Subject: Robot arm for our press and gluing cells

We supply handling equipment to builders of presses, gluing stations and grinding cells, who bolt it into their own machines. They now want a floor-standing six-axis robot arm from us, and we would take about 1,000 a year. The control cabinet comes from another firm.

The arm must carry 20 kg, gripper included, and reach 1,895 mm from its upright axis to the tool face. The load's centre can lie 100 mm beyond that face and 100 mm off its axis. The three large axes should turn at 95°/s or faster and the three wrist axes at 210°/s. The base should swing at least 140° each way. Parts must return to within ±0.1 mm. After a weekend without power the arm must still know its position.

Our customers' plinths are 560 mm square, with M16 anchors on a 420 mm square; of the foot, only the cable plug may overhang. Their floors allow 280 kg. They move machines with fork-lift tines of 80 × 40 mm. Grippers fit a 31.5 H7 pilot, six M6 and two 5 H7 dowels on a 90 mm circle. Their air valves need a supply of 0.5 to 0.7 MPa at the elbow and bolt on top of it with four M5, 80 × 51 mm apart.

The supply is 220 V and 5.87 kW. The halls are dry but dusty, so IP40 will do. All wiring should end at one plug at the back of the foot.

We can pay about €10,000 for an arm without its cabinet. As I understand it, you mill, turn, grind and assemble yourselves, and have regular suppliers for forgings, castings of every kind, extrusions, mouldings, sheet metal, weldments, gears, circuit boards and drive components.

The designer's answer:

## What 20 kg at 1,895 mm asks of each axis

The reach is split into 230 mm from the upright axis to the shoulder, 615 mm of upper arm, 920 mm from elbow to wrist centre (915 along the forearm, 100 across) and 130 mm to the tool face.

The worst case is the arm stretched level. The load's centre then lies √(230² + 100²) = 251 mm from the wrist centre, so 1.786 m from the shoulder. I estimate 91 kg of arm beyond the shoulder, at a mean of 0.70 m.

- Shoulder (J2): 196 × 1.786 + 91 × 9.81 × 0.70 = 975 N m.
- Elbow (J3): 196 × 1.171 + 54 × 9.81 × 0.39 = 436 N m.
- J4 and J5: 196 × 0.251, plus 4 for the wrist itself = 53 N m.
- J6: 196 × 0.10 = 20 N m.

J1 lifts nothing, but it swings about 185 kg m².

## Where the motors sit

| Choice | Taken | Rejected | Why it loses |
|---|---|---|---|
| J1 motor | Beside the axis, spur gears, hollow reducer | On the axis | It blocks the hole through which twelve cables, an earth lead and an air line rise; outside, they would wrap round the foot |
| J3 drive | On the elbow | At the shoulder, with a linkage | It takes 16.3 × 9.81 × 0.615 = 98 N m off J2, but adds a rod and pivots whose play reaches the tool |
| J5 and J6 motors | In the wrist fork, with belts | At the elbow, with nested shafts | It takes only 23 N m off J3, but adds two nested shafts with their bearings and gears, and each roll of J4 would also turn J5 and J6 |
| J1 to J4 reducers | Cycloidal | Planetary, 3 arcmin | At J1 that backlash is 1.65 mm at the tool |
| Upper arm | Aluminium | Grey iron | About 34 kg more adds 34 × 9.81 × 0.31 = 103 N m; J2 has 7 to spare |

## Torque and speed, axis by axis

Rated torque is motor torque × ratio × efficiency, or the reducer's limit if that is lower. For J2 it is 9.55 × 121 × 0.85 = 982 N m.

| Axis | Motor, ratio | Asked at rest, N m | Rated, N m | Peak, N m | Speed, °/s |
|---|---|---|---|---|---|
| J1 | 3 kW, 151 | 0 | 980 | 2,450 | 110 |
| J2 | 3 kW, 121 | 975 | 982 | 2,947 | 146 |
| J3 | 1.5 kW, 121 | 436 | 491 | 1,472 | 134 |
| J4 | 400 W, 64.8 | 53 | 64 | 193 | 273 |
| J5 | 400 W, 80 | 53 | 71 | 213 | 240 |
| J6 | 400 W, 80 | 20 | 63 | 137 | 375 |

J1 reaches full speed in about 1.92 × 185 / 980 = 0.36 s, without its rotor's inertia. J2's motor then turns at 2,944 rpm and J6's at 5,000.

The reducers' own bearings carry joints J1 to J4, which saves separate bearings. J1's bears 2,450 N m of tilting moment, and 4,900 for a moment. It sees 975 + 111 × 9.81 × 0.23 = 1,225 at rest and an estimated 3,600 at J2's peak. J4's bears 686 and 1,372, against an estimated 290 and 1,030.

## A wrist that is driven from behind

J5 has a belt and a strain wave unit with a crossed roller bearing. A sealed ball bearing in the other cheek carries the far side and floats, so the fork does not squeeze the wrist.

If J6's motor sat behind the flange, its leads would have to flex through J5's 230° of travel. It sits in the fork instead, and no cable crosses J5. Its belt therefore runs along the thin cheek to a shaft on J5's axis. Mitre gears turn the drive towards the flange, where a strain wave set reduces it. Tilting J5 also turns J6 by 1/80 of the tilt, which the controller must take out.

## Keeping cables alive through six joints

The harness leaves one plug at the rear, lies in a slack loop in the base and rises through a Ø41 sleeve in J1. Two corrugated hoses bridge shoulder and elbow. Each ends in a swivel gland on the joint's axis, so the joint turns the gland and does not drag the hose end round.

Four leads go on through a Ø17 sleeve in J4. They are tied 560 mm apart, so ±180° is 321° a metre, and torsion cable for 360° suits. The air line ends at an M5 fitting on the elbow.

Two lithium cells behind the connector panel keep the encoders' counts. Each has its own diode, so one can be changed while the other holds.

## Metal and process at 1,000 a year

The price and the volume point to sand casting for the large pieces. Dies for seven big cored shapes would be spread over few arms, and billets would mostly become chips. The foot and turret do not load J2, so they are iron, which is cheap and stiff.

| Pieces | Material | Process |
|---|---|---|
| Base | Cast iron | Sand cast, milled |
| Turret | Ductile iron | Sand cast, milled |
| Upper arm, elbow housing, forearm, wrist fork, tilt housing | Aluminium A356 | Sand cast, milled |
| J1 and J4 rings, J4 sleeve flange, J6 bearing carrier | Aluminium 6061-T6 | Turned, drilled |
| J1 motor pad | Aluminium 6061-T6 | Milled |
| J1 pinion and centre wheel | 16MnCr5 | Turned, hobbed, case-hardened, ground |
| Wrist shafts, trunnion, J6 hub and housing, tool flange, J6 spacer, J1 cable sleeve | C45 | Turned; shaft and hub journals ground |
| J4 cable sleeve; its mouth | Stainless 304; acetal | Turned; sleeve ground |
| Stop blocks; stop pin | C45; 42CrMo4 | Milled; turned |
| Bolt plates, cup washer, J6 shim | C45 | Laser cut; shim ground |
| Connector panel, motor plates, J6 retainer, end washer | S235 | Laser cut |
| Brackets, holders, neck plate, battery clamp | DC01 | Laser cut, bent |
| Base and hand hole covers, index plates | DC01 | Laser cut |
| Wrist and elbow covers; stop pads | ABS; TPU | Injection moulded |
| Gaskets; neck seal | Foam, NBR | Die cut |
| Battery board | FR4 | Etched, assembled |

Casting asks for draft of about 1.2°, 2 to 3 mm of stock on most milled faces and openings that hold the cores. The elbow's walls are 7 mm. Where screws clamp the upper arm to its reducers, 5 mm steel plates lie under the heads, because full preload would crush the aluminium.

## Bought parts

Motors, reducers, belts, pulleys, mitre gears, bearings, seals, connector, hoses and fasteners are catalogue items. J1 and J2 share one motor type, and J4 to J6 another.

## Stopping an overrun

J1 to J3 have padded mechanical stops. At J1 a Ø22 pin under the turret meets a block on the base, about 6° beyond the 155° range. An overrun at full speed crushes the pad and may bend the pin. Both are then renewed, which costs less than stops that survive anything.

## Building and servicing

1. Fit the cable sleeve, stop block and connector panel to the base.
2. Build reducer and ring into the turret, lower it and bolt it from below with nine M12.
3. Add the J1 motor, the J2 drive and the upper arm.
4. Build elbow and wrist on the bench; fit the elbow, the forearm and then the wrist.
5. Draw in the harness, fill with grease, close the covers and set the zero marks.

Wrist motors unplug at a holder under a cover and come out with the wrist in place. Slotted motor plates tension the belts.

## Check against the brief

| Target | Verdict |
|---|---|
| 20 kg at 1,895 mm, centre 100 mm out and 100 off | To be tested: on estimated masses, J2 at rest is at 99% of its rating, which leaves room for about 1 kg of valves at the elbow. A cycle that stays at full stretch must be slow. If the weighed arm asks more than 982 N m, J2 needs a stronger motor |
| 95 and 210°/s | Met: slowest are J1 at 110 and J5 at 240 |
| Base swing 140° | Met: 155° |
| ±0.1 mm | To be tested. J1's spur gears have 0.2 mm backlash, which is 0.13 mm at the tool, out of a band of 0.2. If the arm misses the band, the pinion must be ground with thicker teeth |
| Position kept without power | To be tested; backup cells fitted |
| 560 mm plinth, M16 on 420 | Met: the foot is 500 mm square and fits the anchors. The connector's housing reaches furthest back. With the panel's seat just outside the foot, at 251 mm from the axis, it would end at 284 mm and overhang by 4. The seat is therefore milled 4 mm into the foot's rear edge, at 246 mm, and the housing ends at 279 mm, 1 mm inside the plinth's edge. The battery pack reaches in to 208 mm, and its recess in the base runs on to 199; the harness loop gives up 5 mm of about half a metre |
| 280 kg | Not yet shown: specified at 230 kg, but my sum of the pieces is about 249, and with the 20 kg load the floor bears 269, plus any valves. The first arm is weighed; if the total passes 280, iron must come off the base |
| Fork-lift tines | Met: openings 97 mm clear and 69 high; the tine enters above the ribs' toes |
| Tool face | Met: 31.5 H7 pilot, six M6 and two 5 H7 dowel holes on a 90 mm circle |
| Air and valves at the elbow | Met: the fittings are rated at 1 MPa against 0.7, and four M5 lie 80 × 51 mm apart on top |
| 220 V, 5.87 kW | To be tested: the motors' ratings add up to 8.7 kW, so they cannot all work fully at once. The cabinet must cap their joint draw at 5.87 kW, and the cycle times this allows must be worked out |
| IP40 | To be tested. The upper arm's two pockets are open; of the wiring they hold only sheathed cables, an earth lead and its terminal |
| One rear plug | Met for wiring; air enters beside it |
| 1,000 a year | To be confirmed with suppliers; the processes suit this number |
| €10,000 | Not costed: suppliers' prices and our own hours must be added up before release. Sand castings, iron below the shoulder, shared motor types and shared covers serve it |

The reducer bearings at J1 and J4 reach an estimated three quarters of their momentary limits. A larger one at J4 would need a thicker elbow and forearm.

design.py (build123d, millimetres) builds the pieces and their assembly, and ends with product, the parts list, where each made piece names the folder of its shop programs. Its other words: bodies: what moves as one, the first standing still; joins: how the copies of a body hold; joints: a tree, each at 0 in the pose drawn; couples: gears, screws, belts and cables; cables: drawn only; order: each copy with the way it comes from, and how far; show: about six seconds of the product at work; stands: false if it is held, hung or bolted down; mounted: what a wall, door or bench holds; carries: the load of its use; yearly: how many are made in a year; spec: the ratings, loads, sizes and flows of such a product; drives: what moves each axis; tools: tool points with their payload; unit: two parts of one bought reducer or screw; tolerances: datums, sizes and fits that matter, by piece. Part 1 of 5:

FILE: design.py
"""Six-axis industrial arm: 20 kg payload, 1,895 mm reach. It faces -x; the upper arm lies on +y."""

import math
from collections import defaultdict, namedtuple
from contextlib import contextmanager
from functools import cache

from build123d import *


# Machined features. "on" is the face that a feature starts from; its normal points out of the metal.
Holes = namedtuple("Holes", "on spots d depth kind head", defaults=("drilled", None))  # drilled, reamed, tapped or tapped through; head: (diameter, depth) of a counterbore
Seat = namedtuple("Seat", "on steps")  # a stepped bore, H7 where it is bored to size: (diameter, depth, lead-in chamfer)
Flat = namedtuple("Flat", "on outline height")  # a milled face: what stands on it within the outline (corners, or a diameter) is cut away
Slot = namedtuple("Slot", "on length depth")  # a gauge slot along x, with round ends


def polar(r, angle):
    return r * math.cos(math.radians(angle)), r * math.sin(math.radians(angle))


def circle_of(pcd, count, start=0):
    return [polar(pcd / 2, start + 360 * k / count) for k in range(count)]


def grid(xs, ys):
    return [(x, y) for x in xs for y in ys]


def oblong(x0, x1, y0, y1, r=0):
    return [(x0, y0, r), (x1, y0, r), (x1, y1, r), (x0, y1, r)]


def square(size, r=0):
    return oblong(-size / 2, size / 2, -size / 2, size / 2, r)


def above(z, on=Plane.XY, at=(0, 0)):
    """The face at height z of a plane, looking the same way."""
    return Plane(on.from_local_coords((*at, z)), on.x_dir, on.z_dir)


def below(z, on=Plane.XY, at=(0, 0)):
    """The face at height z of a plane, looking the other way."""
    return Plane(on.from_local_coords((*at, z)), on.x_dir, -on.z_dir)


def outward(angle, r, z):
    """The face on a cylinder about Z that looks outward; its x runs along the axis."""
    return Plane((*polar(r, angle), z), (0, 0, 1), polar(1, angle))


def radial_face(angle, r, z, side, back=0):
    """A stop face at radius r that looks round the Z axis (side 1: anticlockwise), set back from the radial plane."""
    normal = Vector(*polar(side, angle + 90))
    return Plane(Vector(*polar(r, angle), z) - normal * back, polar(1, angle), normal)


def dowel_slot(on, hole):
    """The pilot centres a reducer, and the dowel on its x axis only clocks it: this slot is close across, and free along the radius."""
    r, reach, deep = (hole.d + PLAY) / 2, hole.d / 2 + DOWEL_FLOAT, hole.depth - 2
    return Flat(above(-deep, on, hole.spots[0]), oblong(-reach, reach, -r, r, r), deep)


# ---- Axes
J2_FORWARD, J2_HEIGHT = 230, 415
UPPER_ARM = 615  # J2 to J3
J4_OFFSET = 100  # J3 to the line of J4
FOREARM = 915  # J3 to J5, along J4
FLANGE_REACH = 130  # J5 to the tool face
POSE = {"J1": 0, "J2": 28.5, "J3": -6.2, "J4": 90, "J5": 45, "J6": 0}  # from the zero marks: upper arm upright, forearm level
RANGE = {"J1": (-155, 155), "J2": (-140, 65), "J3": (-75, 110), "J4": (-180, 180), "J5": (-115, 115), "J6": (-360, 360)}
SPEED = {"J1": 110, "J2": 146, "J3": 134, "J4": 273, "J5": 240, "J6": 375}
GAUGE = 5  # at zero a pin of this size passes a pair of holes (J1 to J3), or a blade a pair of slots (J4 to J6)

# ---- Shop sizes
STOCK, DRAFT, LEAD = 3, 1.2, 0.5  # machining stock, pattern draft, lead-in chamfer
PLAY, TIGHT = 0.04, 0.02  # off the diameter of a pilot; on the diameter of a bearing journal
MILLED = 0.04  # on a pilot bore that is too large for the boring head: the middle of H8
END_FLOAT = 0.5  # behind the outer ring of a floating bearing
DOWEL_FLOAT = 1  # at each end of a dowel's slot
PITCH = {3: 0.5, 4: 0.7, 5: 0.8, 6: 1, 8: 1.25, 10: 1.5, 12: 1.75, 24: 1.5, 36: 1.5}  # coarse; plugs and glands are fine
CLEAR = {3: 3.4, 4: 4.5, 5: 5.5, 6: 6.6, 8: 9, 10: 11, 12: 13.5}
CAP_HEAD = {3: (5.5, 2.5), 4: (7, 3), 5: (8.5, 4), 6: (10, 5), 8: (13, 6), 10: (16, 8), 12: (18, 10)}  # ISO 4762: head, key
BUTTON_HEAD = {4: (7.6, 2.2, 2.5), 5: (9.5, 2.75, 3), 8: (14, 4.4, 5)}  # ISO 7380: head, height, key
WASHER_M4 = (4.3, 9, 0.8)  # ISO 7089, 300 HV

# ---- Servo motors: the standard 130 and 60 mm flanges
Servo = namedtuple("Servo", "size corner flange pilot pilot_length pcd screw shaft shaft_length key stator brake length")
SERVO_3KW = Servo(130, 15, 14, 110, 5, 145, 8, 22, 45, 6, 112, 181, 219)  # J1 and J2
SERVO_1KW5 = SERVO_3KW._replace(stator=82, brake=118, length=142)  # J3
SERVO_400W = Servo(60, 5, 7, 50, 3, 70, 5, 14, 30, 5, 68, 98, 118)  # J4, J5 and J6
SHAFT_END_TAP = Holes(above(SERVO_3KW.shaft_length), [(0, 0)], 6, 18, "tapped")
KEY_HEIGHT = {5: 2, 6: 2.5}  # DIN 6885: what a key stands above its shaft
PLUG_THREAD, PLUG_AXIS, PLUG_TAIL = 24, 20, 38  # the angled power plug: its nut, from the socket's mouth to the tail's axis, the tail's length
COUPLER_D, COUPLER_LONG, COUPLER_GRIP = 15, 40, 8  # a plug mated with its socket, and how far a lead goes into each end

# ---- Cycloidal reducers, along their axis from the output face
Cycloid = namedtuple("Cycloid", "ratio length carrier pilot case_from case_to flange flange_from flange_to bore")
RV1 = Cycloid(37.75, 72.6, 170, 210, 22, 70, 250, 32, 54, 61)
RV2 = Cycloid(121, 80, 164, 186, 6, 78, 221, 38, 62, 36)
RV3 = Cycloid(121, 69.5, 134, 154, 6, 67.5, 183, 32.5, 56.5, 36)
RV4 = Cycloid(27, 47, 96, 110, 6, 52, 162, 27, 41, 31)
RV1_CASE_SPOTS, RV1_OUT_SPOTS, RV1_DOWEL = circle_of(233, 14, 180 / 14), circle_of(142, 9), Holes(below(0), [(-71, 0)], 8, 10)
RV2_CASE_SPOTS, RV2_DOWEL = circle_of(204, 16, 11.25), Holes(below(0), [(60, 0)], 8, 10)
RV2_GROUPS, RV2_GROUP = (60, 180, 300), [(69, -17), (69, 0), (69, 17), (50, 12), (50, -12)]  # radius and angle within a group of bolts
RV2_OUT_SPOTS = [polar(r, group + a) for group in RV2_GROUPS for r, a in RV2_GROUP]
RV3_CASE_SPOTS, RV3_DOWEL = circle_of(169, 12, 15), Holes(below(0), [(-52, 0)], 8, 10)
RV3_GROUPS, RV3_GROUP = (0, 120, 240), [(59, -17), (59, 0), (59, 17), (43, 0)]
RV3_OUT_SPOTS = [polar(r, group + a) for group in RV3_GROUPS for r, a in RV3_GROUP]
RV4_OUT_SPOTS = circle_of(68, 6)
FOREARM_SCREW_ANGLES = [quarter + a for quarter in (45, 135, 225, 315) for a in (-15, 15)]
RV4_CASE_SPOTS = [polar(74, a) for a in FOREARM_SCREW_ANGLES]
WRIST_SPOTS = [polar(53, a) for a in FOREARM_SCREW_ANGLES]
RV1_FACE, RV2_FACE, RV3_FACE, RV4_FACE = 146, 114, 122.5, 230  # where the output faces lie on their axes
STRAIN_WAVE_RATIO = 80
RV1_TAPS, RV2_TAPS, RV3_TAPS = Holes(below(0), RV1_OUT_SPOTS, 12, 21, "tapped"), Holes(below(0), RV2_OUT_SPOTS, 10, 20, "tapped"), Holes(below(0), RV3_OUT_SPOTS, 8, 17, "tapped")
RV4_TAPS = Holes(above(RV4.flange_to), RV4_CASE_SPOTS, 6, RV4.flange_to - RV4.flange_from, "tapped through")
RV4_DOWEL_HOLE = Holes(above(RV4.flange_to), [(70, 0)], 6, 9)
RV4_CARRIER_BOLTS = Holes(above(RV4.length), RV4_OUT_SPOTS, CLEAR[8], RV4.length, head=(14, 9))
SUN_BEARINGS = (198, 246)  # undersides of the centre gear's bearings: the lower one stands in the reducer's carrier and bears the weight, the upper one floats in the turret
SUN_GEAR_OUTSIDE = [(29, 196), (30.01, SUN_BEARINGS[0]), (30.01, 208), (31.98, 208), (31.98, 222), (46, 222), (46, 228), (31.98, 228), (31.98, SUN_BEARINGS[1]), (30.01, SUN_BEARINGS[1]), (30.01, 255), (29.5, 255.5)]
SUN_GEAR_TAPS = Holes(above(228), circle_of(80, 6), 5, 6, "tapped through")
INPUT_GEAR_END, O_RING_CORD, O_RING_DEEP = 70, 2, 1.6
FACE_RING_D, FACE_RING_DEEP = 70, 1.5  # the recess of the O-rings that seal flat joints inside their bolts
INPUT_SEAL, PINION_SEAL, SLEEVE_SEAL = (35, 52, 7), (45, 62, 8), (48, 70, 8)  # shaft, bore, width
BEARING_6704, BEARING_6812, BEARING_6816 = (20, 27, 4), (60, 78, 10), (80, 100, 10)
BEARING_6901, BEARING_6902, BEARING_6906 = (12, 24, 6), (15, 28, 7), (30, 47, 9)
RV1_SEAT_DEEP = RV1_FACE + RV1.length - SUN_BEARINGS[0]
RV1_BEARING_SEAT = Seat(above(RV1.length), [(BEARING_6812[1], RV1_SEAT_DEEP, 1), (70, RV1_SEAT_DEEP + 1, 0)])

# ---- Gears and belts
MODULE, PINION_TEETH, WHEEL_TEETH, MITRE_TEETH, BACKLASH = 2, 20, 80, 20, 0.1
J1_MOTOR_X = MODULE * (PINION_TEETH + WHEEL_TEETH) / 2
BELT_PITCH, BELT_WIDTH, PULLEY_LENGTH = 5, 8, 13
Belt = namedtuple("Belt", "teeth driven driver centres")
BELT4, BELT5, BELT6 = Belt(65, 48, 20, 74.1), Belt(85, 24, 24, 152.5), Belt(110, 24, 24, 215)
MOTOR_PLATE_THICK = 5
MOTOR_PLATE = [(-23, -44, 4), (23, -44, 4), (31, -30, 4), (31, 30, 4), (23, 44, 4), (-23, 44, 4), (-31, 30, 4), (-31, -30, 4)]
MOTOR_PLATE_SLOTS, MOTOR_PLATE_TRAVEL = grid((-17, 17), (-38, 38)), 3
MOTOR_PLATE_SEAT = Seat(below(0), [(SERVO_400W.pilot, MOTOR_PLATE_THICK, LEAD)])
MOTOR_PLATE_TAPS = Holes(below(0), circle_of(SERVO_400W.pcd, 4, 45), 5, MOTOR_PLATE_THICK, "tapped through")
J4_BELT_Z, J5_BELT_Z, SET_SCREW = 146.5, 114, 4
SHAFT_CLIP_GROOVE, SHAFT_CLIP_SLOT, SHAFT_CLIP_THICK = 28.6, 1.6, 1.5  # DIN 471, 30 x 1.5: one on each side of the J4 driven pulley
SHAFT_CLIP_BACK, SHAFT_CLIP_LUG, SHAFT_CLIP_LUG_WIDE, SHAFT_CLIP_GAP, SHAFT_CLIP_HOLE = 3.5, 5, 4, 4.2, 2
J4_PULLEY_FACES = [above(J4_BELT_Z + PULLEY_LENGTH / 2), below(J4_BELT_Z - PULLEY_LENGTH / 2)]

# ---- Stops: an overrun at full speed crushes the pad and may bend the pin or stretch the screws, which are then renewed
PAD_LENGTH, PAD_WIDTH, PAD_THICK, PAD_SEAT, PAD_SPOTS = 46, 24, 12, 3, [(-15, 0), (15, 0)]
PAD_CORES, PAD_CORE_D, PAD_CORE_DEEP = grid((-4, 4), (-5, 5)), 3, 9  # thin core pins cool its middle
J1_STOP_R, J1_STOP_ANGLE, J1_STOP_HEIGHT, J1_STOP_FOOT = 173, 15, 46, 8
J1_STOP_SPOTS = [(163, 0), (185, 0)]
J1_STOP_PLATE = oblong(142, 203, -42, 42, 4)
J1_STOP_SCREWS = Holes(above(J1_STOP_HEIGHT), J1_STOP_SPOTS, CLEAR[10], J1_STOP_HEIGHT, head=(17, 6))
J1_STOP_DOWELS = Holes(below(0), [(176, -20), (176, 20)], 10, 12, "reamed")  # they take the blow
J1_STOP_PADS = [Holes(radial_face(side * J1_STOP_ANGLE, J1_STOP_R, 33, side, PAD_THICK), PAD_SPOTS, 4, 9, "tapped") for side in (-1, 1)]
J1_STOP_BODY = [(*tuple(J1_STOP_PADS[k].on.from_local_coords((x, 0)))[:2], 2) for k, x in ((0, -26), (0, 26), (1, 26), (1, -26))]
STOP_PIN_D, STOP_PIN_SEAT = 22, 32  # its shank is pressed into the turret at full section
STOP_PIN_R, STOP_SHANK_R = STOP_PIN_D / 2, (STOP_PIN_D + 0.05) / 2
STOP_PIN = [(0, -32), (STOP_PIN_R - 1, -32), (STOP_PIN_R, -31), (STOP_PIN_R, -9), (STOP_PIN_R + 2, -7), (15, -7), (15, 0), (STOP_SHANK_R + 1, 0), (STOP_SHANK_R, 1), (STOP_SHANK_R, STOP_PIN_SEAT - 2), (STOP_PIN_R - LEAD, STOP_PIN_SEAT), (0, STOP_PIN_SEAT)]
J2_STOP_R, J2_STOP_ANGLES = 143, (-15, -101)  # from straight ahead, upward
J2_STOP_LONG, J2_STOP_HIGH = 44, 52
J2_STOP_SUNK = 8  # each block stands in a slot of the turret, whose walls take the blow
J2_STOP_BODY = oblong(-12.5, 12.5, -J2_STOP_LONG / 2, J2_STOP_LONG / 2, 1)
J2_STOP_RECESS = Flat(above(J2_STOP_HIGH - 8), oblong(-8.75, 8.75, -17.25, 17.25, 8.5), 8)
J2_STOP_SCREWS = Holes(J2_STOP_RECESS.on, [(0, -8.5), (0, 8.5)], 10.5, J2_STOP_HIGH - J2_STOP_RECESS.height + J2_STOP_SUNK)
J2_STOP_PADS = [Holes(Plane((0, side * J2_STOP_LONG / 2, 25), (0, 0, 1), (0, side, 0)), PAD_SPOTS, 4, 9, "tapped through") for side in (1, -1)]
J3_STOP_R, J3_STOP_ANGLE = 130, 28

# ---- Base
BASE_SIZE, BASE_CORNER, FOOT_SIZE, FOOT_HEIGHT, PLATE_TOP = 500, 55, 110, 15, 34
DRUM_R, DRUM_TOP, DRUM_BOSS, DRUM_BOSS_TOP = 135, 138, 182, RV1_FACE + 3
DRUM_ROOM_R, DRUM_CEILING = 122, 118
PLATE_POCKET, PLATE_POCKET_DEEP = [(238, -130, 10), (238, 130, 10), (144, 130, 10), (110, 96, 8), (184, 0, 140), (110, -96, 8), (144, -130, 10)], 9
PLATE_POCKET_TURNS = (90, 180, 270)
LIFT_POCKET_HALF, LIFT_POCKET_TOP, LIFT_WINDOW = 76, 125, oblong(114, 234, 35.5, 105, 5)
RIB_THICK, RIB_TOP, RIB_TOE = 13, 108, 222
BOX_HALF, BOX_END, BOX_TOP = 74, 246, 139  # the seat is milled 4 into the foot's rear edge, so that the connector's housing ends over the plinth
BOX_FACE = Plane((BOX_END, 0, 77), (0, 1, 0), (1, 0, 0))
BOX_TUNNEL, BOX_MOUTH, BOX_MOUTH_DEEP = oblong(-58, 58, -51, 47, 4), oblong(-58, 58, -51, 51, 4), 47
ANCHOR_HOLES = Holes(below(0), grid((-210, 210), (-210, 210)), 18, PLATE_TOP)  # for M16 floor anchors
ANCHOR_DOWELS = Holes(below(0), [(-172, -222), (172, -222)], 12, PLATE_TOP, "reamed")
BASE_SEAT = Seat(above(DRUM_BOSS_TOP), [(RV1.carrier + MILLED, DRUM_BOSS_TOP - RV1_FACE, LEAD), (FACE_RING_D, DRUM_BOSS_TOP - RV1_FACE + FACE_RING_DEEP, 0), (65, 7, 0), (48, DRUM_BOSS_TOP - DRUM_CEILING, LEAD)])
BASE_BOLTS = Holes(below(DRUM_CEILING), RV1_OUT_SPOTS, CLEAR[12], RV1_FACE - DRUM_CEILING, head=(22, 2))
BASE_CLAMP_HOLES = Holes(above(PLATE_TOP), grid((-215, 215), (-105, 105)), 9, PLATE_TOP - FOOT_HEIGHT)  # it is clamped by these on the mill
BASE_COVER_D, BASE_COVER_THICK = 274, 1.5
BASE_COVER_FLAT = Flat(below(FOOT_HEIGHT + 4), BASE_COVER_D + 2, 5)
BASE_COVER_TAPS = Holes(BASE_COVER_FLAT.on, circle_of(260, 4, 45), 4, 8, "tapped")
BASE_EARTH_TAP = Holes(BASE_BOLTS.on, [(30, 88)], 5, 13, "tapped", BASE_BOLTS.head)
BASE_DOWEL_SLOT = dowel_slot(above(RV1_FACE), RV1_DOWEL)
BASE_STOP_FLAT = Flat(above(BOX_TOP), oblong(130, 216, -54, 54, 11), 5)
BASE_STOP_TAPS = Holes(above(BOX_TOP), J1_STOP_SPOTS, 10, 15, "tapped through")
BASE_STOP_DOWELS = J1_STOP_DOWELS._replace(on=above(BOX_TOP), depth=10)
BASE_ZERO_HOLE = Holes(above(LIFT_POCKET_TOP, at=polar(149, 75)), [(0, 0)], GAUGE, 8, "reamed")
BOX_FLAT = Flat(BOX_FACE, oblong(-90, 90, -80, 70, 11), 8)
PANEL_SPOTS = grid((-65.5, 65.5), (-51, 0, 51))
BOX_TAPS = Holes(BOX_FACE, PANEL_SPOTS, 5, 10, "tapped")

# ---- Connector panel and encoder batteries
PANEL, PANEL_THICK = oblong(-72, 72, -60, 60, 6), 5
GASKET, GASKET_SET = 1, 0.8  # rubber: as cut, and under the panel
FOAM, FOAM_SET, COVER_COLLAR = 1.5, 1, 1.5  # foam: as cut, and under a cover; the wall of the collars that each cover is screwed down on
CONNECTOR_Y, INSERT_HALF = -29, 42  # heavy connector, size 16 B; it lies level and low, so that the shoulder hose swings 40 above its hood
CONNECTOR_CUT_OUT = oblong(-INSERT_HALF - 0.5, INSERT_HALF + 0.5, CONNECTOR_Y - 17.5, CONNECTOR_Y + 17.5, 2)
CONNECTOR_HOLES, CONNECTOR_FLANGE = grid((-16, 16), (-51.5, 51.5)), 5
CONNECTOR_SPOTS = [(along, CONNECTOR_Y + across) for across, along in CONNECTOR_HOLES]
INSERT_BACK, GRIP_END, GRIP_HALF, TIE_AT, HARNESS_R = -14, -50, 8, -40, 19  # behind the connector's flange
AIR_INLET_AT, AIR_THREAD, AIR_THREAD_LONG, AIR_BARB_END = (48, 8), 5, 11, 19
CELL_D, CELL_LENGTH, CELL_Y, BATTERY_Y = 26, 50, 15, 20
CELL_PAD, CELL_PAD_SET = 5, 3.4  # foam that presses the cells into the clamp: free and fitted
CLAMP_THICK, CLAMP_WIDTH, CLAMP_HALF, CLAMP_BEND, CLAMP_INSIDE, CLAMP_WINDOW = 1, 57, 40, 1, 29, 18
CLAMP_HIGH = CELL_PAD_SET + CELL_D / 2 + math.sqrt(CELL_D**2 - CLAMP_WINDOW**2) / 2  # each cell stands up into a window
CLAMP_WINDOWS = [oblong(-CELL_LENGTH / 2 - 0.5, CELL_LENGTH / 2 + 0.5, y - CLAMP_WINDOW / 2, y + CLAMP_WINDOW / 2) for y in (-CELL_Y, CELL_Y)]
CLAMP_SPOTS, STANDOFF, STANDOFF_D = [(0, -35.5), (0, 35.5)], 8, 4.2
BOARD_SPOTS, BOARD_SIZE, BOARD_THICK = [(-18, 0), (18, 0)], (46, 50), 1.6
BOARD_SOCKETS = {"J1": (14, -18), "J2": (14, 18), "J3": (-2, 0)}  # two cells, and the encoders
PANEL_TAPS = Holes(above(PANEL_THICK), CONNECTOR_SPOTS + [(x, BATTERY_Y) for _, x in CLAMP_SPOTS], 4, PANEL_THICK, "tapped through")
PANEL_AIR_TAP = Holes(above(PANEL_THICK), [AIR_INLET_AT], AIR_THREAD, PANEL_THICK, "tapped through")

# ---- J1 ring, sleeve and gears, at their heights above the floor
TURRET_FOOT, RING_FOOT, RING_RIM = 200, 139.5, 286
RING_D = RV1.flange + 5  # a wall of the ring runs on round the reducer's flange
RING_SEAT = RV1_FACE + RV1.flange_from
J1_SEAL, J1_SEAL_FROM = (RV1.carrier, 200, 12), DRUM_BOSS_TOP + 1  # its lip runs on the reducer's ground carrier
J1_SEAL_R, J1_SEAL_TO = J1_SEAL[1] / 2, J1_SEAL_FROM + J1_SEAL[2]
J1_RING_OUTSIDE = [(RING_D / 2 - 1, RING_FOOT), (RING_D / 2, 140.5), (RING_D / 2, 193), (RING_RIM / 2, 193), (RING_RIM / 2, 199.5)]
RING_PILOT = (RV1.pilot + MILLED) / 2
J1_RING_INSIDE = [
    (95, RING_FOOT), (94, 140.5), (94, J1_SEAL_FROM), (J1_SEAL_R, J1_SEAL_FROM), (J1_SEAL_R, J1_SEAL_TO - 1), (J1_SEAL_R + 1, J1_SEAL_TO), (RING_PILOT, J1_SEAL_TO),
    (RING_PILOT, RING_SEAT - 1), (RING_PILOT + 1, RING_SEAT), (RV1.flange / 2 + 0.25, RING_SEAT), (RV1.flange / 2 + 0.25, 199.5),
]
J1_RING_BOLTS = Holes(below(RING_FOOT), RV1_CASE_SPOTS, CLEAR[10], RING_SEAT - RING_FOOT, head=(17, 20.5))
J1_DRAIN_ANGLE = 50
J1_RING_DRAIN = Holes(outward(J1_DRAIN_ANGLE, RING_D / 2, 167), [(0, 0)], 8, 22.5, "tapped through", (15, 4))
J1_SLEEVE_OUTSIDE = [(23.5, 120), (24.025, 121), (24.025, RV1_FACE - 4), (32, RV1_FACE - 4), (32, RV1_FACE - 0.5), (24, RV1_FACE - 0.5), (24, 268), (23, 270)]  # its collar is shut in under the reducer
J1_SLEEVE_INSIDE = [(21.5, 120), (20.5, 121), (20.5, 269), (21.5, 270)]
WHEEL_Z, WHEEL_WIDE, WHEEL_BORE = 228, 12, 64
WHEEL_SCREWS = Holes(above(WHEEL_WIDE), SUN_GEAR_TAPS.spots, CLEAR[5], WHEEL_WIDE, head=(9.5, 5.5))
PINION_Z, PINION_WIDE, PINION_LENGTH = 227, 14, 76
PINION_OUTSIDE = [(17, PINION_WIDE), (17, 32), (21.5, 32), (PINION_SEAL[0] / 2, 34), (PINION_SEAL[0] / 2, PINION_LENGTH)]
PINION_BORE, PINION_RELIEF = Seat(above(PINION_LENGTH), [(SERVO_3KW.shaft, 39, LEAD)]), (28.5, 37, 45)
PINION_SCREW = Holes(below(0), [(0, 0)], CLEAR[6], 37, head=(11, 7))

# ---- Turret
SHOULDER = Plane((-J2_FORWARD, 0, J2_HEIGHT), (-1, 0, 0), (0, 1, 0))  # x ahead, y up, z along J2
TURRET_R, TURRET_DECK, COLLAR_R, COLLAR_TOP = 156, 238, 103, 262
COLUMN_R, COLUMN_X, SLOPE_AT_AXIS = 90, 5, 370  # the column's top slopes at 45 degrees
HOUSING_R, HOUSING_WIDE, RECESS_R, RECESS_DEEP, J2_MOTOR_FACE = 128, 72, 119, 18, 6
LOBE_X = -203
TURRET_PLAN = [(0, 0, TURRET_R), (-152, 118, -35), (LOBE_X + 8, 70, 6), (LOBE_X + 40, 0, 40), (-238, -131, -110)]
WEB_POCKETS = [
    ([(-238, 285, 3), (-205, 250, 5), (-191, 250, 5), (-191, 287, 5)], 16),
    ([(-170, 243, 4), (-140, 243, 4), (-140, 309, 6), (-170, 297, 6)], 32),
    ([(-125, 297, 6), (-87, 297, 6), (-87, 362, 7), (-125, 320, 8)], 45),
    ([(-125, 245, 5), (-105, 245, 3), (-105, 266, 3), (-87, 272, 3), (-87, 283, 4), (-125, 283, 5)], 45),
]
MOTOR_BOSS_END, MOTOR_BOSS_HALF, MOTOR_BOSS_TOP, MOTOR_PAD_THICK = 140, 46, 288, 21
DECK_PAD = oblong(140, 163, 208, 230, 3)  # on the rim, behind the motor
TURRET_UNDERSIDE = Flat(below(TURRET_FOOT), oblong(-215, 168, -168, 168, 33), 8)
TURRET_J1_SEAT = Seat(below(TURRET_FOOT), [(RV1.pilot + MILLED, 18, 1), (RV1.carrier + 6, 44, 0), (BEARING_6812[1], SUN_BEARINGS[1] + BEARING_6812[2] + END_FLOAT - TURRET_FOOT, LEAD), (70, 66, LEAD), (52, 73, 0)])
TURRET_J1_TAPS = Holes(below(TURRET_FOOT), RV1_CASE_SPOTS, 10, 17.5, "tapped")
TURRET_PIN_SEAT = Seat(below(TURRET_FOOT, at=(-J1_STOP_R, 0)), [(STOP_PIN_D, STOP_PIN_SEAT + 1, 1.5)])
TURRET_J1_ZERO_HOLE = Holes(below(TURRET_FOOT - LIFT_POCKET_TOP, BASE_ZERO_HOLE.on), [(0, 0)], GAUGE, TURRET_DECK - TURRET_FOOT, "reamed")
MOTOR_BOSS_FACE = above(MOTOR_BOSS_TOP, at=(J1_MOTOR_X, 0))
TURRET_MOTOR_FLAT = Flat(MOTOR_BOSS_FACE, oblong(-67, 60, -68, 68, 11), 55)
TURRET_PINION_SEAT = Seat(MOTOR_BOSS_FACE, [(FACE_RING_D, 4 + FACE_RING_DEEP, LEAD), (50, 64, 0)])
MOTOR_PAD_SPOTS = circle_of(88, 4, 45)
TURRET_PAD_TAPS = Holes(MOTOR_BOSS_FACE, MOTOR_PAD_SPOTS, 8, 17, "tapped")
J2_FLANGE_SEAT = RV2_FACE - RV2.flange_to
TURRET_J2_FLAT = Flat(above(HOUSING_WIDE, SHOULDER), [(-132, 158, 11), (-132, -60, 11), (-100, -168, 11), (170, -168, 11), (170, 158, 11)], 6)
TURRET_J2_SEAT = Seat(above(HOUSING_WIDE, SHOULDER), [(RV2.flange + 3, HOUSING_WIDE - J2_FLANGE_SEAT, 1), (RV2.pilot + MILLED, 40, 1), (40, 68, 0)])
TURRET_J2_TAPS = Holes(above(J2_FLANGE_SEAT, SHOULDER), RV2_CASE_SPOTS, 10, 19, "tapped")
J2_STOP_PLACES = [SHOULDER.location * Rot(0, 0, a) * Pos(J2_STOP_R, 0, HOUSING_WIDE) for a in J2_STOP_ANGLES]
TURRET_STOP_SLOTS = [Flat(Plane(place).offset(-J2_STOP_SUNK), oblong(-17, 19, -J2_STOP_LONG / 2 - 0.05, J2_STOP_LONG / 2 + 0.05, 4.5), J2_STOP_SUNK) for place in J2_STOP_PLACES]
TURRET_STOP_TAPS = [Holes(slot.on, J2_STOP_SCREWS.spots, 10, 21, "tapped") for slot in TURRET_STOP_SLOTS]
TURRET_MOTOR2_FLAT = Flat(below(J2_MOTOR_FACE, SHOULDER), square(152, 22), 5)
TURRET_MOTOR2_SEAT = Seat(below(J2_MOTOR_FACE, SHOULDER), [(SERVO_3KW.pilot + MILLED, 6, LEAD), (52, 20, 1)])
SERVO_130_SPOTS = circle_of(SERVO_3KW.pcd, 4, 45)
TURRET_MOTOR2_TAPS = Holes(below(J2_MOTOR_FACE, SHOULDER), SERVO_130_SPOTS, 8, 18, "tapped")
TURRET_J2_PORTS = Holes(below(RECESS_DEEP, SHOULDER), [(-86, 0), (0, 83)], 8, 14, "tapped through", (15, 1))
J2_ZERO_AHEAD, J2_ZERO_UP = 4, 139
TURRET_J2_ZERO_HOLE = Holes(above(HOUSING_WIDE, SHOULDER), [(J2_ZERO_AHEAD, J2_ZERO_UP)], GAUGE, 18, "reamed")
TURRET_J1_PORT = Holes(Plane((0, TURRET_R, 226), (1, 0, 0), (0, 1, 0)), [(0, 0)], 8, 16, "tapped", (17, 4))  # the grease goes in here
TURRET_J1_DUCT = Holes(TURRET_J1_PORT.on, TURRET_J1_PORT.spots, 6.75, 76)
J1_GREASE_LEVEL = 260  # the vent opens into the pinion's bore, 20 above the gears; the air over it lets the grease expand
TURRET_J1_VENT = Holes(Plane((J1_MOTOR_X, MOTOR_BOSS_HALF, J1_GREASE_LEVEL), (1, 0, 0), (0, 1, 0)), [(0, 0)], 8, 22, "tapped through", (17, 1))
TURRET_GLAND = Plane((-8, 100, 302), (1, 0, 0), (0, 1, 0))
HAND_HOLE_X, HAND_HOLE_Y = -30, 38  # to one side of the J1 motor's plug
HAND_HOLE = Plane((HAND_HOLE_X, HAND_HOLE_Y, SLOPE_AT_AXIS - HAND_HOLE_X), (0, 1, 0), (1, 0, 1)).offset(2)
HAND_COVER_D, HAND_COVER_THICK, HAND_HOLE_D, GROMMET_HOLE = 80, 2, 50, 36
HAND_COVER_TAPS = Holes(HAND_HOLE, circle_of(66, 4, 45), 4, 8, "tapped")
TURRET_LEADS = {"J1 power": (10, (7, -5)), "J1 encoder": (5, (7, 7)), "J2 power": (10, (-6, 6)), "J2 encoder": (5, (-6, -7))}  # diameter, place in the grommet
HAND_HOLE_FLAT = Flat(HAND_HOLE, 88, 6)
MOTOR_PAD_SEAT = Seat(above(MOTOR_PAD_THICK), [(SERVO_3KW.pilot + MILLED, 6, LEAD), (62, 16, 1), (47, MOTOR_PAD_THICK + 4, 0)])
MOTOR_PAD_SCREWS = Holes(above(MOTOR_PAD_THICK - 6), MOTOR_PAD_SPOTS, CLEAR[8], MOTOR_PAD_THICK - 6, head=(14, 8))
MOTOR_PAD_TAPS = Holes(above(MOTOR_PAD_THICK), SERVO_130_SPOTS, 8, MOTOR_PAD_THICK, "tapped through")
MOTOR_PAD_SPIGOT = (FACE_RING_D - PLAY, 4)

# ---- Hoses
HOSE_D, HOSE_ROOT, HOSE_BORE, HOSE_PITCH = 29, 25.4, 23, 5.5
GLAND_D, GLAND_FLANGE, GLAND_LENGTH, GLAND_SPOTS, GLAND_HOLE = 64, 6, 32, circle_of(53, 4, 45), 32
SWIVEL_R, SWIVEL_FROM, SWIVEL_TO, SWIVEL_GROOVE, SWIVEL_NUT = 18.5, 4, 10, 6.7, 5  # above the bracket's underside; the nut is M36 x 1.5
TURRET_GLAND_FLAT = Flat(TURRET_GLAND, 74, 5)
TURRET_GLAND_TAPS = Holes(TURRET_GLAND, GLAND_SPOTS, 4, 8, "tapped")
SHOULDER_HOSE = [(-8, 186, 295), (-14, 236, 262), (-32, 264, 206), (-70, 280, 154), (-138, 286, 125), (-194, 286, 134), (-250, 286, 169), (-284, 286, 217), (-295, 286, 268), (-288, 286, 306), (-264, 285, 351), (-239, 265, 398), (-230, 222, 415)]
ELBOW_HOSE = [(-43, 165, -195), (-37, 142, -266), (-21, 80, -293), (-5, 20, -273), (0, 0, -222)]

# ---- P-clips and earth terminals, as sold
P_CLIP_D = 22  # diameter of the cable, pipe or hose that it holds
P_CLIP_W = 12  # width of the steel band
P_CLIP_T = 0.8  # thickness of the band
P_CLIP_LINER = 1.5  # thickness of the rubber under the band
P_CLIP_BEND = 1.5  # inner radius of the upper leg's bend
P_CLIP_HOLE = 5.3  # screw hole
P_CLIP_HX = 16.0  # from the bundle's axis to the screw
P_CLIP_END = 22.0  # from the bundle's axis to the legs' end
P_CLIP_RUN = 8.41  # straight rubber on the lower leg
P_CLIP_ARC = 301  # how far the rubber goes round the loop
P_CLIP_WIDE = 14.4  # width over the rubber
RING_TERMINAL_HOLE = 5.3  # hole in the ring
RING_TERMINAL_B = 9.5  # ring's outer diameter
RING_TERMINAL_T = 0.8  # ring thickness
RING_TERMINAL_F = 7.3  # from the stud's axis to the sleeve
RING_TERMINAL_H = 10.5  # sleeve length
RING_TERMINAL_BARREL = 4.0  # barrel's outer diameter; its bore is BARREL - 2 T
RING_TERMINAL_BARRELL = 4.8  # barrel length
RING_TERMINAL_SLEEVE = 4.9  # sleeve diameter before crimping

# ---- Holders of the harness in elbow and wrist, bent from one sheet
Leg = namedtuple("Leg", "x0 x1 root way high")  # bent at y = root from an edge that looks this way along y; its outside height is negative if it is bent down
HOLDER_THICK, COUPLER_HOLE, COUPLER_COLLAR, CLINCH_NUT = 2, 13.2, 6, (8.7, 2, 6.4, 0.9)  # the nut's body and shank: across, high
BEND_RELIEF = 2  # a tongue is cut free this far behind its bend
TIE_WIDE, TIE_THICK, TIE_STRIP = 4.8, 1.3, 6  # each tie holds its leads on a strip of this half width
WRIST_BUNDLE, J3_BUNDLE = [(3, 3, 3), (-3, 3, 3)], [(2.5, -2, 4), (-4, -3.5, 2.5)]  # the leads that a tie touches: x, y, radius
ELBOW_FOOT, ELBOW_SHELF, ELBOW_TONGUE = Leg(-110, -70, -75, -1, -22), Leg(-110, -5, 18, 1, -27), Leg(-63, -51, -14, -1, 24)
ELBOW_FOOT_SPOTS, ELBOW_SHELF_SPOTS = [(-102, 12), (-78, 12)], [(-15 - 17 * k, 17) for k in range(6)]
ELBOW_TIES, J3_TIE_AT = (-26, -36), 16
ELBOW_TIE_SLOTS = [oblong(ELBOW_TIES[1] - 3.5, ELBOW_TIES[0] + 3.5, y, y + 3, 0.5) for y in (-TIE_STRIP - 3, TIE_STRIP)]
WRIST_UPRIGHT, WRIST_HOLDER_TOE = Leg(-28, 28, -4, -1, 38), 15
WRIST_HOLDER_SPOTS, WRIST_UPRIGHT_SPOTS = [(-16, 7), (16, 7)], [(-18, 16), (-6, 28), (6, 16), (18, 28)]
NECK_TONGUE, NECK_TIES, NECK_WINDOW = Leg(-TIE_STRIP, TIE_STRIP, -30, 1, 44), (26, 36), (12, 20)  # the window's half width and far end

# ---- Index plates beside the J3 and J4 zero marks
INDEX_PLATE, INDEX_THICK, INDEX_SPOTS = [(-5, -14, 2), (5, -14, 2), (5, -1.5), (3, 0), (5, 1.5), (5, 14, 2), (-5, 14, 2)], 2, [(0, -8), (0, 8)]
INDEX_R, INDEX_APART, INDEX_BED = 84.3, 6, oblong(-7, 16, -24, 24, 10.5)

# ---- Upper arm: x from J2 to J3, z along both
ARM_INNER, ARM_PARTING, ARM_WALL = 128, 150, 10
ARM_PLAN = [(0, 0, 116), (400, -1083, -1000), (UPPER_ARM, 0, 102), (400, 1083, -1000)]
ARM_CROWN = [(-125, 176), (330, 231), (725, 184)]
ARM_HUBS = [(0, 126, 78), (UPPER_ARM, 104, 93)]  # x, radius, face
ARM_POCKETS = [(0, 93, 134), (UPPER_ARM, 79, 140.5)]  # x, radius, floor
ARM_TUNNEL = [(50, 52, 194), (200, 80, 213), (400, 70, 216), (570, 44, 198)]  # x, half width, roof
ARM_J2_LUG = (52, 87, 150)  # from, to, radius
ARM_J2_SEAT = Seat(below(ARM_HUBS[0][2]), [(228, 11, 0), (RV2.pilot + 4, 32, 0), (RV2.carrier + MILLED, RV2_FACE - ARM_HUBS[0][2], LEAD), (FACE_RING_D, RV2_FACE + FACE_RING_DEEP - ARM_HUBS[0][2], 0)])
GREASE_ROOM = (50, 7)  # cast into each seat's floor
ARM_J3_SEAT = Seat(below(ARM_HUBS[1][2], at=(UPPER_ARM, 0)), [(193, 8, 0), (164, 25.5, 0), (RV3.carrier + MILLED, RV3_FACE - ARM_HUBS[1][2], LEAD), (FACE_RING_D, RV3_FACE + FACE_RING_DEEP - ARM_HUBS[1][2], 0)])
ARM_LUG_FLAT = Flat(below(ARM_PARTING + 15), oblong(-5, 68, -166, -143, 11), 85)  # where the gate is milled off
ARM_HUB_FLATS = [Flat(below(face, at=(x, 0)), 2 * r + 2, 5) for x, r, face in ARM_HUBS]
ARM_FLOORS = [Flat(above(floor - 2, at=(x, 0)), 2 * r - 18, 3) for x, r, floor in ARM_POCKETS]
BOLT_PLATE_THICK = 5  # a steel plate spreads the load of each group of bolts
ARM_J2_BOLTS = Holes(ARM_FLOORS[0].on, RV2_OUT_SPOTS, CLEAR[10], ARM_FLOORS[0].on.origin.Z - RV2_FACE)
ARM_J3_BOLTS = Holes(ARM_FLOORS[1].on, RV3_OUT_SPOTS, CLEAR[8], ARM_FLOORS[1].on.origin.Z - RV3_FACE)
ARM_DOWEL_SLOTS = [dowel_slot(below(RV2_FACE), RV2_DOWEL), dowel_slot(below(RV3_FACE, at=(UPPER_ARM, 0)), RV3_DOWEL)]
ARM_PORT_BOSS = 50  # left standing in the middle of each pocket's floor
ARM_PORTS = [Holes(above(floor, at=(x, 0)), [(0, 0)], 8, floor - face - GREASE_ROOM[1], "tapped through") for (x, _, floor), face in zip(ARM_POCKETS, (RV2_FACE, RV3_FACE))]
ARM_PAD_TAPS = [Holes(Plane(Pos(UPPER_ARM, 0) * radial_face(180 + side * J3_STOP_ANGLE, J3_STOP_R, 112, side, PAD_THICK).location), PAD_SPOTS, 4, 9, "tapped") for side in (-1, 1)]
ARM_PAD_FLATS = [Flat(Plane((taps.on.origin.X, taps.on.origin.Y, 125), taps.on.z_dir, (0, 0, -1)), oblong(0, 20, -31, 31, 7), 32) for taps in ARM_PAD_TAPS]
BRACKET_FEET = [Plane(floor.on.location * Rot(0, 0, turn)) for floor, turn in zip(ARM_FLOORS, (120, 60))]
BRACKET_WIDTH, BRACKET_HIGH, BRACKET_LEG, BRACKET_TOE, BRACKET_THICK, BRACKET_SPOTS = 48, 70, 30, 58, 2, [(48, -12), (48, 12)]
BRACKET_EYE = GROMMET_HOLE + 0.5
ARM_BRACKET_TAPS = [Holes(foot, BRACKET_SPOTS, 5, 11, "tapped") for foot in BRACKET_FEET]
CLIP_HIGH, CLIP_LEGS, CLIP_X = P_CLIP_D / 2 + P_CLIP_LINER + P_CLIP_T, 1.8, (66, UPPER_ARM - 56)  # P-clips for the harness
SPACER = (5.3, 10, 10)  # under each clip and earth terminal: bore, outside, length
TERMINAL_END = (RING_TERMINAL_F + RING_TERMINAL_H, 0, RING_TERMINAL_BARREL / 2)
ARM_CLIP_TAPS = [Holes(above(floor.on.origin.Z), [(x, -P_CLIP_HX)], 5, 11, "tapped") for x, floor in zip(CLIP_X, ARM_FLOORS)]
ARM_EARTH_TAP = ARM_CLIP_TAPS[0]._replace(on=Plane((CLIP_X[0], 25, ARM_FLOORS[0].on.origin.Z), (-1, 0, 0), (0, 0, 1)), spots=[(0, 0)])
J3_ZERO_R, J3_ZERO_APART = 122, 9
ARM_ZERO_HOLES = [
    Holes(below(ARM_INNER), [(J2_ZERO_UP, J2_ZERO_AHEAD)], GAUGE, 7, "reamed"),
    Holes(below(100, at=(UPPER_ARM, 0)), grid([-J3_ZERO_R], (-J3_ZERO_APART, J3_ZERO_APART)), GAUGE, 10, "reamed"),
]
ARM_USER_PAD, ARM_USER_TOP, ARM_USER_Y = oblong(-16, 16, -8, 8, 3), 234, (-26, 26)  # for the user's dress pack
ARM_USER_TAPS = Holes(above(ARM_USER_TOP), grid((164, 468), ARM_USER_Y), 6, 10, "tapped")
ARM_SPARE_TAPS = Holes(above(221), grid((122, 510), ARM_USER_Y), 5, 9.5, "tapped", (11, 2))  # for the user's clips, closed by screws
ARM_INDEX_TAPS = Holes(below(100, at=(UPPER_ARM - J3_ZERO_R - 16, 0)), INDEX_SPOTS, 4, 8, "tapped")
ARM_EYE_BOSS, ARM_EYE_TAP = 28, Holes(above(UPPER_ARM + 112, Plane.YZ, (0, ARM_PARTING)), [(0, 0)], 10, 20, "tapped")  # for the eye bolt by which the arm is hoisted

# ---- Elbow: J3 is its z axis, which points to the side cover; the forearm leaves along -x
ELBOW_HALF, ELBOW_R, ELBOW_FRONT, ELBOW_TOP, ELBOW_BACK, ELBOW_CHIN, ELBOW_ROOF_R, ELBOW_WALL = 86, 113, -179, 223, 10, 12, 38, 7
ELBOW_SIDE = [(0, 0, ELBOW_R), (ELBOW_BACK + 8, 121, -8), (ELBOW_BACK - 12, ELBOW_TOP + 20, 12), (ELBOW_FRONT + 12, ELBOW_TOP + 20, 12), (ELBOW_FRONT + 14, ELBOW_CHIN, 14)]
NOSE = Plane((0, J4_OFFSET, 0), (0, 1, 0), (-1, 0, 0))  # x up, z along J4
NOSE_D, NOSE_FACE, NOSE_BORE = 172, 195, 110
SIDE_FACE, SIDE_COVER_HIGH, COVER_WALL, SIDE_LOBE = 91, 25, 3, 146
SIDE_COVER = [(0, 0, 106), (-12, 197, -90), (-111, 100, 21), (-138, 61, 21), (-187, -63, -90)]
SIDE_COVER_SPOTS = [polar(97, 45), (-147, 62), polar(97, 225), polar(97, 315)]
ELBOW_SIDE_FLAT = Flat(above(SIDE_FACE), oblong(-175, 122, -122, 136, 33), 5)
ELBOW_SIDE_TAPS = Holes(above(SIDE_FACE), SIDE_COVER_SPOTS, 5, 9, "tapped")
J3_FACE, J3_MOTOR_FACE, J3_MOTOR_PAD, J3_FLANGE_SEAT = -88, -31, 164, RV3.flange_to - RV3_FACE
ELBOW_J3_FLAT = Flat(below(J3_FACE), 214, 5)
ELBOW_J3_SEAT = Seat(below(J3_FACE), [(RV3.flange + 2, J3_FLANGE_SEAT - J3_FACE, 1), (RV3.pilot + MILLED, 38, 1), (40, 59, 0)])
ELBOW_J3_TAPS = Holes(below(J3_FLANGE_SEAT), RV3_CASE_SPOTS, 8, 19, "tapped")
ELBOW_MOTOR_FLAT = Flat(above(J3_MOTOR_FACE), J3_MOTOR_PAD + 3, 5)
ELBOW_MOTOR_SEAT = Seat(above(J3_MOTOR_FACE), [(SERVO_1KW5.pilot + MILLED, 5.5, LEAD), (52, 14, 1)])
ELBOW_MOTOR_TAPS = Holes(above(J3_MOTOR_FACE), circle_of(SERVO_1KW5.pcd, 4, SIDE_LOBE + 45), 8, J3_MOTOR_FACE - J3_FACE - ELBOW_J3_SEAT.steps[1][1], "tapped through")  # the screws engage 2 d, and their thread locker seals the grease room
ELBOW_NOSE_FLAT = Flat(above(NOSE_FACE, NOSE), NOSE_D + 8, 6)
ELBOW_NOSE_SEAT = Seat(above(NOSE_FACE, NOSE), [(NOSE_BORE, 6, LEAD)])
J4_RING_SPOTS = circle_of(150, 8, 22.5)
ELBOW_NOSE_TAPS = Holes(above(NOSE_FACE, NOSE), J4_RING_SPOTS, 8, 18, "tapped")
J4_LEDGE = 128  # the J4 motor's plate lies here
J4_MOTOR_FACE = below(J4_LEDGE, NOSE, (BELT4.centres, 0))
ELBOW_LEDGE_FLAT = Flat(J4_MOTOR_FACE, oblong(-26, 25, -49, 49, 6.5), 5)
ELBOW_LEDGE_TAPS = Holes(J4_MOTOR_FACE, MOTOR_PLATE_SLOTS, 4, 10, "tapped")
REAR_FACE = Plane((14, 171, 0), (0, 0, -1), (1, 0, 0))
REAR_COVER, REAR_COVER_HIGH = [(-81, -49, 12), (81, -49, 12), (81, 49, 35), (-81, 49, 35)], 8
REAR_OPENING = [(-63, -38, 10), (63, -38, 10), (63, 40, 20), (-63, 40, 20)]

REAR_COVER_SPOTS = grid((-72, 72), (-38, 16))
ELBOW_REAR_FLAT = Flat(REAR_FACE, oblong(-90, 90, -50, 58, 11), 6)
ELBOW_REAR_TAPS = Holes(REAR_FACE, REAR_COVER_SPOTS, 4, 9, "tapped")
ELBOW_GLAND = below(-90, at=(-43, 165))
ELBOW_GLAND_FLAT = Flat(ELBOW_GLAND, oblong(-72, 38, -38, 38, 25), 5)
ELBOW_GLAND_SEAT = Seat(ELBOW_GLAND, [(GLAND_HOLE, 12, 1)])
ELBOW_GLAND_TAPS = Holes(ELBOW_GLAND, GLAND_SPOTS, 4, 7.5, "tapped")
ELBOW_AIR_TAP = Holes(ELBOW_GLAND, [(-54, 0)], AIR_THREAD, AIR_THREAD_LONG, "tapped through")
USER_PADS_X = (-120, -69)
ELBOW_USER_FLAT = Flat(above(ELBOW_TOP + 3, Plane.ZX), oblong(-65, 65, -140, -49, 11), 5)
ELBOW_USER_TAPS = Holes(ELBOW_USER_FLAT.on, grid((-40, 40), USER_PADS_X), 5, 6, "tapped")
ELBOW_HOLDER = Plane((0, J4_OFFSET + TIE_STRIP + HOLDER_THICK, 0), (1, 0, 0), (0, -1, 0))  # the wrist's leads lie on it, on the line of J4
ELBOW_HOLDER_SCREWS = Holes(below(-ELBOW_HALF), [(x, -J4_OFFSET - TIE_STRIP - high) for x, high in ELBOW_FOOT_SPOTS], CLEAR[5], ELBOW_WALL)
ELBOW_INDEX_FLAT = Flat(Plane(NOSE.location * outward(90, INDEX_R, NOSE_FACE - INDEX_APART).location), INDEX_BED, 3)
ELBOW_INDEX_TAPS = Holes(ELBOW_INDEX_FLAT.on, INDEX_SPOTS, 4, 8, "tapped")
NOSE_BLEND = 8  # over the nose; it runs out toward the sides
ELBOW_J3_PORT = Holes(outward(0, ELBOW_R, -53), [(0, 0)], 8, 15, "tapped", (15, 4))  # the grease leaves here
ELBOW_J3_DUCT = Holes(ELBOW_J3_PORT.on, [(0, 0)], 5, 38)
ELBOW_ZERO_LUG, ELBOW_ZERO_THICK = [(-17, -131, 4), (17, -131, 4), (22, -100), (-22, -100)], 12
ELBOW_ZERO_HOLES = Holes(below(-ELBOW_HALF), grid((-J3_ZERO_APART, J3_ZERO_APART), [J3_ZERO_R]), GAUGE, ELBOW_ZERO_THICK, "reamed")

# ---- J4 ring and forearm: z along J4, from J3
J4_RING_END, FOREARM_FROM, FOREARM_TO = 255, 256, 632
J4_SEAL, J4_SHAFT_SEAL = (RV4.pilot, 130, 12), (30, 42, 7)
J4_BEARING_R, J4_BEARING_TO = (BEARING_6906[1] - TIGHT) / 2, 201  # a bearing behind the shaft seal takes the belt's pull
J4_SHAFT_SEAL_TO = J4_BEARING_TO + 1 + J4_SHAFT_SEAL[2]
J4_RING_PILOT = NOSE_BORE - 0.12  # for a milled bore
J4_RING_OUTSIDE = [(54.5, 191), (J4_RING_PILOT / 2, 191.5), (J4_RING_PILOT / 2, NOSE_FACE), (85, NOSE_FACE), (85.5, 195.5), (85.5, 254.5), (85, J4_RING_END)]
J4_RING_INSIDE = [
    (24.5, 191), (J4_BEARING_R, 192), (J4_BEARING_R, J4_BEARING_TO), (21.5, J4_BEARING_TO), (21, J4_BEARING_TO + LEAD), (21, J4_SHAFT_SEAL_TO), (17, J4_SHAFT_SEAL_TO),
    (17, RV4_FACE), (RV4.carrier / 2, RV4_FACE), (RV4.carrier / 2, 233.5), (48.5, 234), (57, 234), (57, 242), (65, 242), (65, 254), (66, J4_RING_END),
]
J4_RING_BOLTS = Holes(above(J4_RING_END), J4_RING_SPOTS, CLEAR[8], J4_RING_END - NOSE_FACE, head=(14, 35))
J4_RING_TAPS = Holes(above(RV4_FACE), RV4_OUT_SPOTS, 8, 20, "tapped")
J4_RING_PORT = Holes(outward(90, J4_RING_OUTSIDE[4][0], 218), [(0, 0)], 8, 15, "tapped", (15, 4))  # the grease goes in here
J4_RING_DUCT = Holes(J4_RING_PORT.on, [(0, 0)], 6.75, 70)
J4_RING_ZERO_SLOT = Slot(outward(90, J4_RING_OUTSIDE[4][0], J4_RING_END), 22, 2)
J4_RING_INDEX_FLAT = Flat(Plane(outward(90, INDEX_R, NOSE_FACE + INDEX_APART).location * Rot(0, 0, 180)), INDEX_BED, 3)
J4_RING_INDEX_TAPS = ELBOW_INDEX_TAPS._replace(on=J4_RING_INDEX_FLAT.on)
FOREARM_OUTSIDE = [(86, 302, 30), (65, 340, 60), (45.5, 567, 25), (61, 602, 22)]
FOREARM_ROOM = [(50, 289, 3), (20, 289, 3), (20, 302, 3), (62, 302, 5), (57, 340, 20), (37, 570, 20)]
FOREARM_SEAT = Seat(below(FOREARM_FROM), [(RV4.flange + 1, RV4_FACE + RV4.flange_to - FOREARM_FROM, LEAD), (RV4.pilot + MILLED, 36, 1), (46, 46, LEAD)])
FOREARM_SPIGOT = (90, 4)
FOREARM_PORT = Holes(outward(315, FOREARM_OUTSIDE[0][0], 286), [(0, 0)], 8, 15, "tapped", (15, 4))  # the J4 grease leaves here
FOREARM_DUCT = Holes(FOREARM_PORT.on, [(0, 0)], 6.75, 33)
FOREARM_ZERO_SLOT = Slot(outward(90, FOREARM_OUTSIDE[0][0], FOREARM_FROM), 22, 2)
FOREARM_USER_PAD, FOREARM_USER_TAPS = oblong(-8, 8, -19, 19, 4), Holes(outward(0, 62, 450), [(0, -11), (0, 11)], 5, 7, "tapped")  # for the user's dress pack
FOREARM_ROOT_BOLTS = Holes(above(293), RV4_CASE_SPOTS, CLEAR[6], 293 - RV4_FACE - RV4.flange_to)
FOREARM_WRIST_BOLTS = Holes(below(600), WRIST_SPOTS, CLEAR[6], FOREARM_TO - 600)
SCREW_POCKET, SCREW_POCKET_LONG = 12, (48, 30)
SLEEVE_FLANGE_SPOTS = circle_of(60, 3)
FOREARM_SLEEVE_TAPS = Holes(below(292), SLEEVE_FLANGE_SPOTS, 4, 10, "tapped through")  # they open out of the grease room: their screws are set in thread sealant
FOREARM_DOWEL_SLOT = dowel_slot(below(RV4_FACE + RV4.flange_to), RV4_DOWEL_HOLE)
FOREARM_DOWEL = Holes(above(FOREARM_TO), [(53, 0)], 6, 8, "reamed")
J4_SLEEVE_D, J4_SLEEVE_BORE, J4_SLEEVE_FROM, J4_SLEEVE_TO = 20, 17, 124, 305
J4_SHAFT_FROM, SLEEVE_MOUTH_R, SLEEVE_MOUTH = 133, 8.25, 4  # the sleeve's free end runs in a bearing in the input shaft; a rounded mouth covers each of its edges
SLEEVE_JOURNAL_R, SLEEVE_NOSE_R, SLEEVE_NOSE_TO = (J4_SLEEVE_D - 0.015) / 2, 9.5, J4_SHAFT_FROM - 2.5  # ground to g6; the nose and a 14 degree cone lead it into the bearing
J4_SLEEVE_OUTSIDE = [(SLEEVE_NOSE_R - LEAD, J4_SLEEVE_FROM), (SLEEVE_NOSE_R, J4_SLEEVE_FROM + 1), (SLEEVE_NOSE_R, SLEEVE_NOSE_TO), (SLEEVE_JOURNAL_R, SLEEVE_NOSE_TO + 2), (SLEEVE_JOURNAL_R, J4_SLEEVE_TO - 1), (SLEEVE_NOSE_R, J4_SLEEVE_TO)]
MOUTH_FROM, MOUTH_TO, SLEEVE_FLANGE_TO = J4_SLEEVE_FROM - SLEEVE_MOUTH, J4_SHAFT_FROM - 1, J4_SLEEVE_TO + SLEEVE_MOUTH
MOUTH_OUTSIDE = [(13, MOUTH_FROM), (14, MOUTH_FROM + 1), (14, MOUTH_TO)]
MOUTH_INSIDE = [(12.5, MOUTH_FROM), (SLEEVE_MOUTH_R, MOUTH_FROM, 3), (SLEEVE_MOUTH_R, J4_SLEEVE_FROM), (SLEEVE_NOSE_R - 0.045, J4_SLEEVE_FROM), (SLEEVE_NOSE_R - 0.045, SLEEVE_NOSE_TO), (10.5, MOUTH_TO)]
SLEEVE_FLANGE_OUTSIDE = [(34.5, 288), (34.5, 292), (23 - PLAY / 2, 292), (23 - PLAY / 2, 301), (22.5, 301.5), (15, 301.5), (15, SLEEVE_FLANGE_TO - LEAD), (14.5, SLEEVE_FLANGE_TO)]
SLEEVE_SEAT = J4_SLEEVE_D + PLAY  # room for retaining compound
SLEEVE_FLANGE_INSIDE = [(10.5, 288), (SLEEVE_SEAT / 2, 288.5), (SLEEVE_SEAT / 2, J4_SLEEVE_TO), (SLEEVE_MOUTH_R, J4_SLEEVE_TO), (SLEEVE_MOUTH_R, SLEEVE_FLANGE_TO, 3), (12.5, SLEEVE_FLANGE_TO)]
SLEEVE_FLANGE_SCREWS = Holes(below(288), SLEEVE_FLANGE_SPOTS, CLEAR[4], 4)

# ---- Wrist fork: J5 is its z axis, x runs back to the forearm
CHEEK, CHEEK_RIM = [(0, 0, 75), (204, 0, 62)], 6
THICK_CHEEK, THICK_ROOT, THIN_CHEEK = (80, 127), 62, (-58, -82)  # inner and outer faces
FORK_ROOT, FORK_WALL = oblong(109, 260, -53, 53, 44), 6
FORK_NECK = Plane((FOREARM - FOREARM_TO, 0, 0), (0, 1, 0), (1, 0, 0))
J5_BULKHEAD, J6_BULKHEAD, THIN_FLOOR = (80, 92), (-45, -57), -68
WRIST_COVER_SPOTS, WRIST_COVER_HIGH = [(-67, 0), (0, -67), (204, -54), (258, 0), (204, 54), (0, 67)], 10
FORK_GAP = Flat(Plane.XZ, oblong(-110, 82, THIN_CHEEK[0], THICK_CHEEK[0] - 0.5, 12), 80)
FORK_FLATS = [Flat(face, oblong(-90, 280, -90, 90, 33), 6) for face in (above(THICK_CHEEK[1]), below(THIN_CHEEK[1]))]
FORK_COVER_TAPS = [Holes(flat.on, WRIST_COVER_SPOTS, 4, 9, "tapped") for flat in FORK_FLATS]
FORK_MOTOR_FACES = [above(J5_BULKHEAD[1], at=(BELT5.centres, 0)), below(J6_BULKHEAD[1], at=(BELT6.centres, 0))]
MOTOR_PLATE_BED = [(-26, -45, 7), (26, -45, 7), (34, -30, 7), (34, 30, 7), (26, 45, 7), (-26, 45, 7), (-34, 30, 7), (-34, -30, 7)]
FORK_MOTOR_FLATS = [Flat(face, MOTOR_PLATE_BED, 36) for face in FORK_MOTOR_FACES]
FORK_MOTOR_TAPS = [Holes(face, MOTOR_PLATE_SLOTS, 4, 12, "tapped through") for face in FORK_MOTOR_FACES]
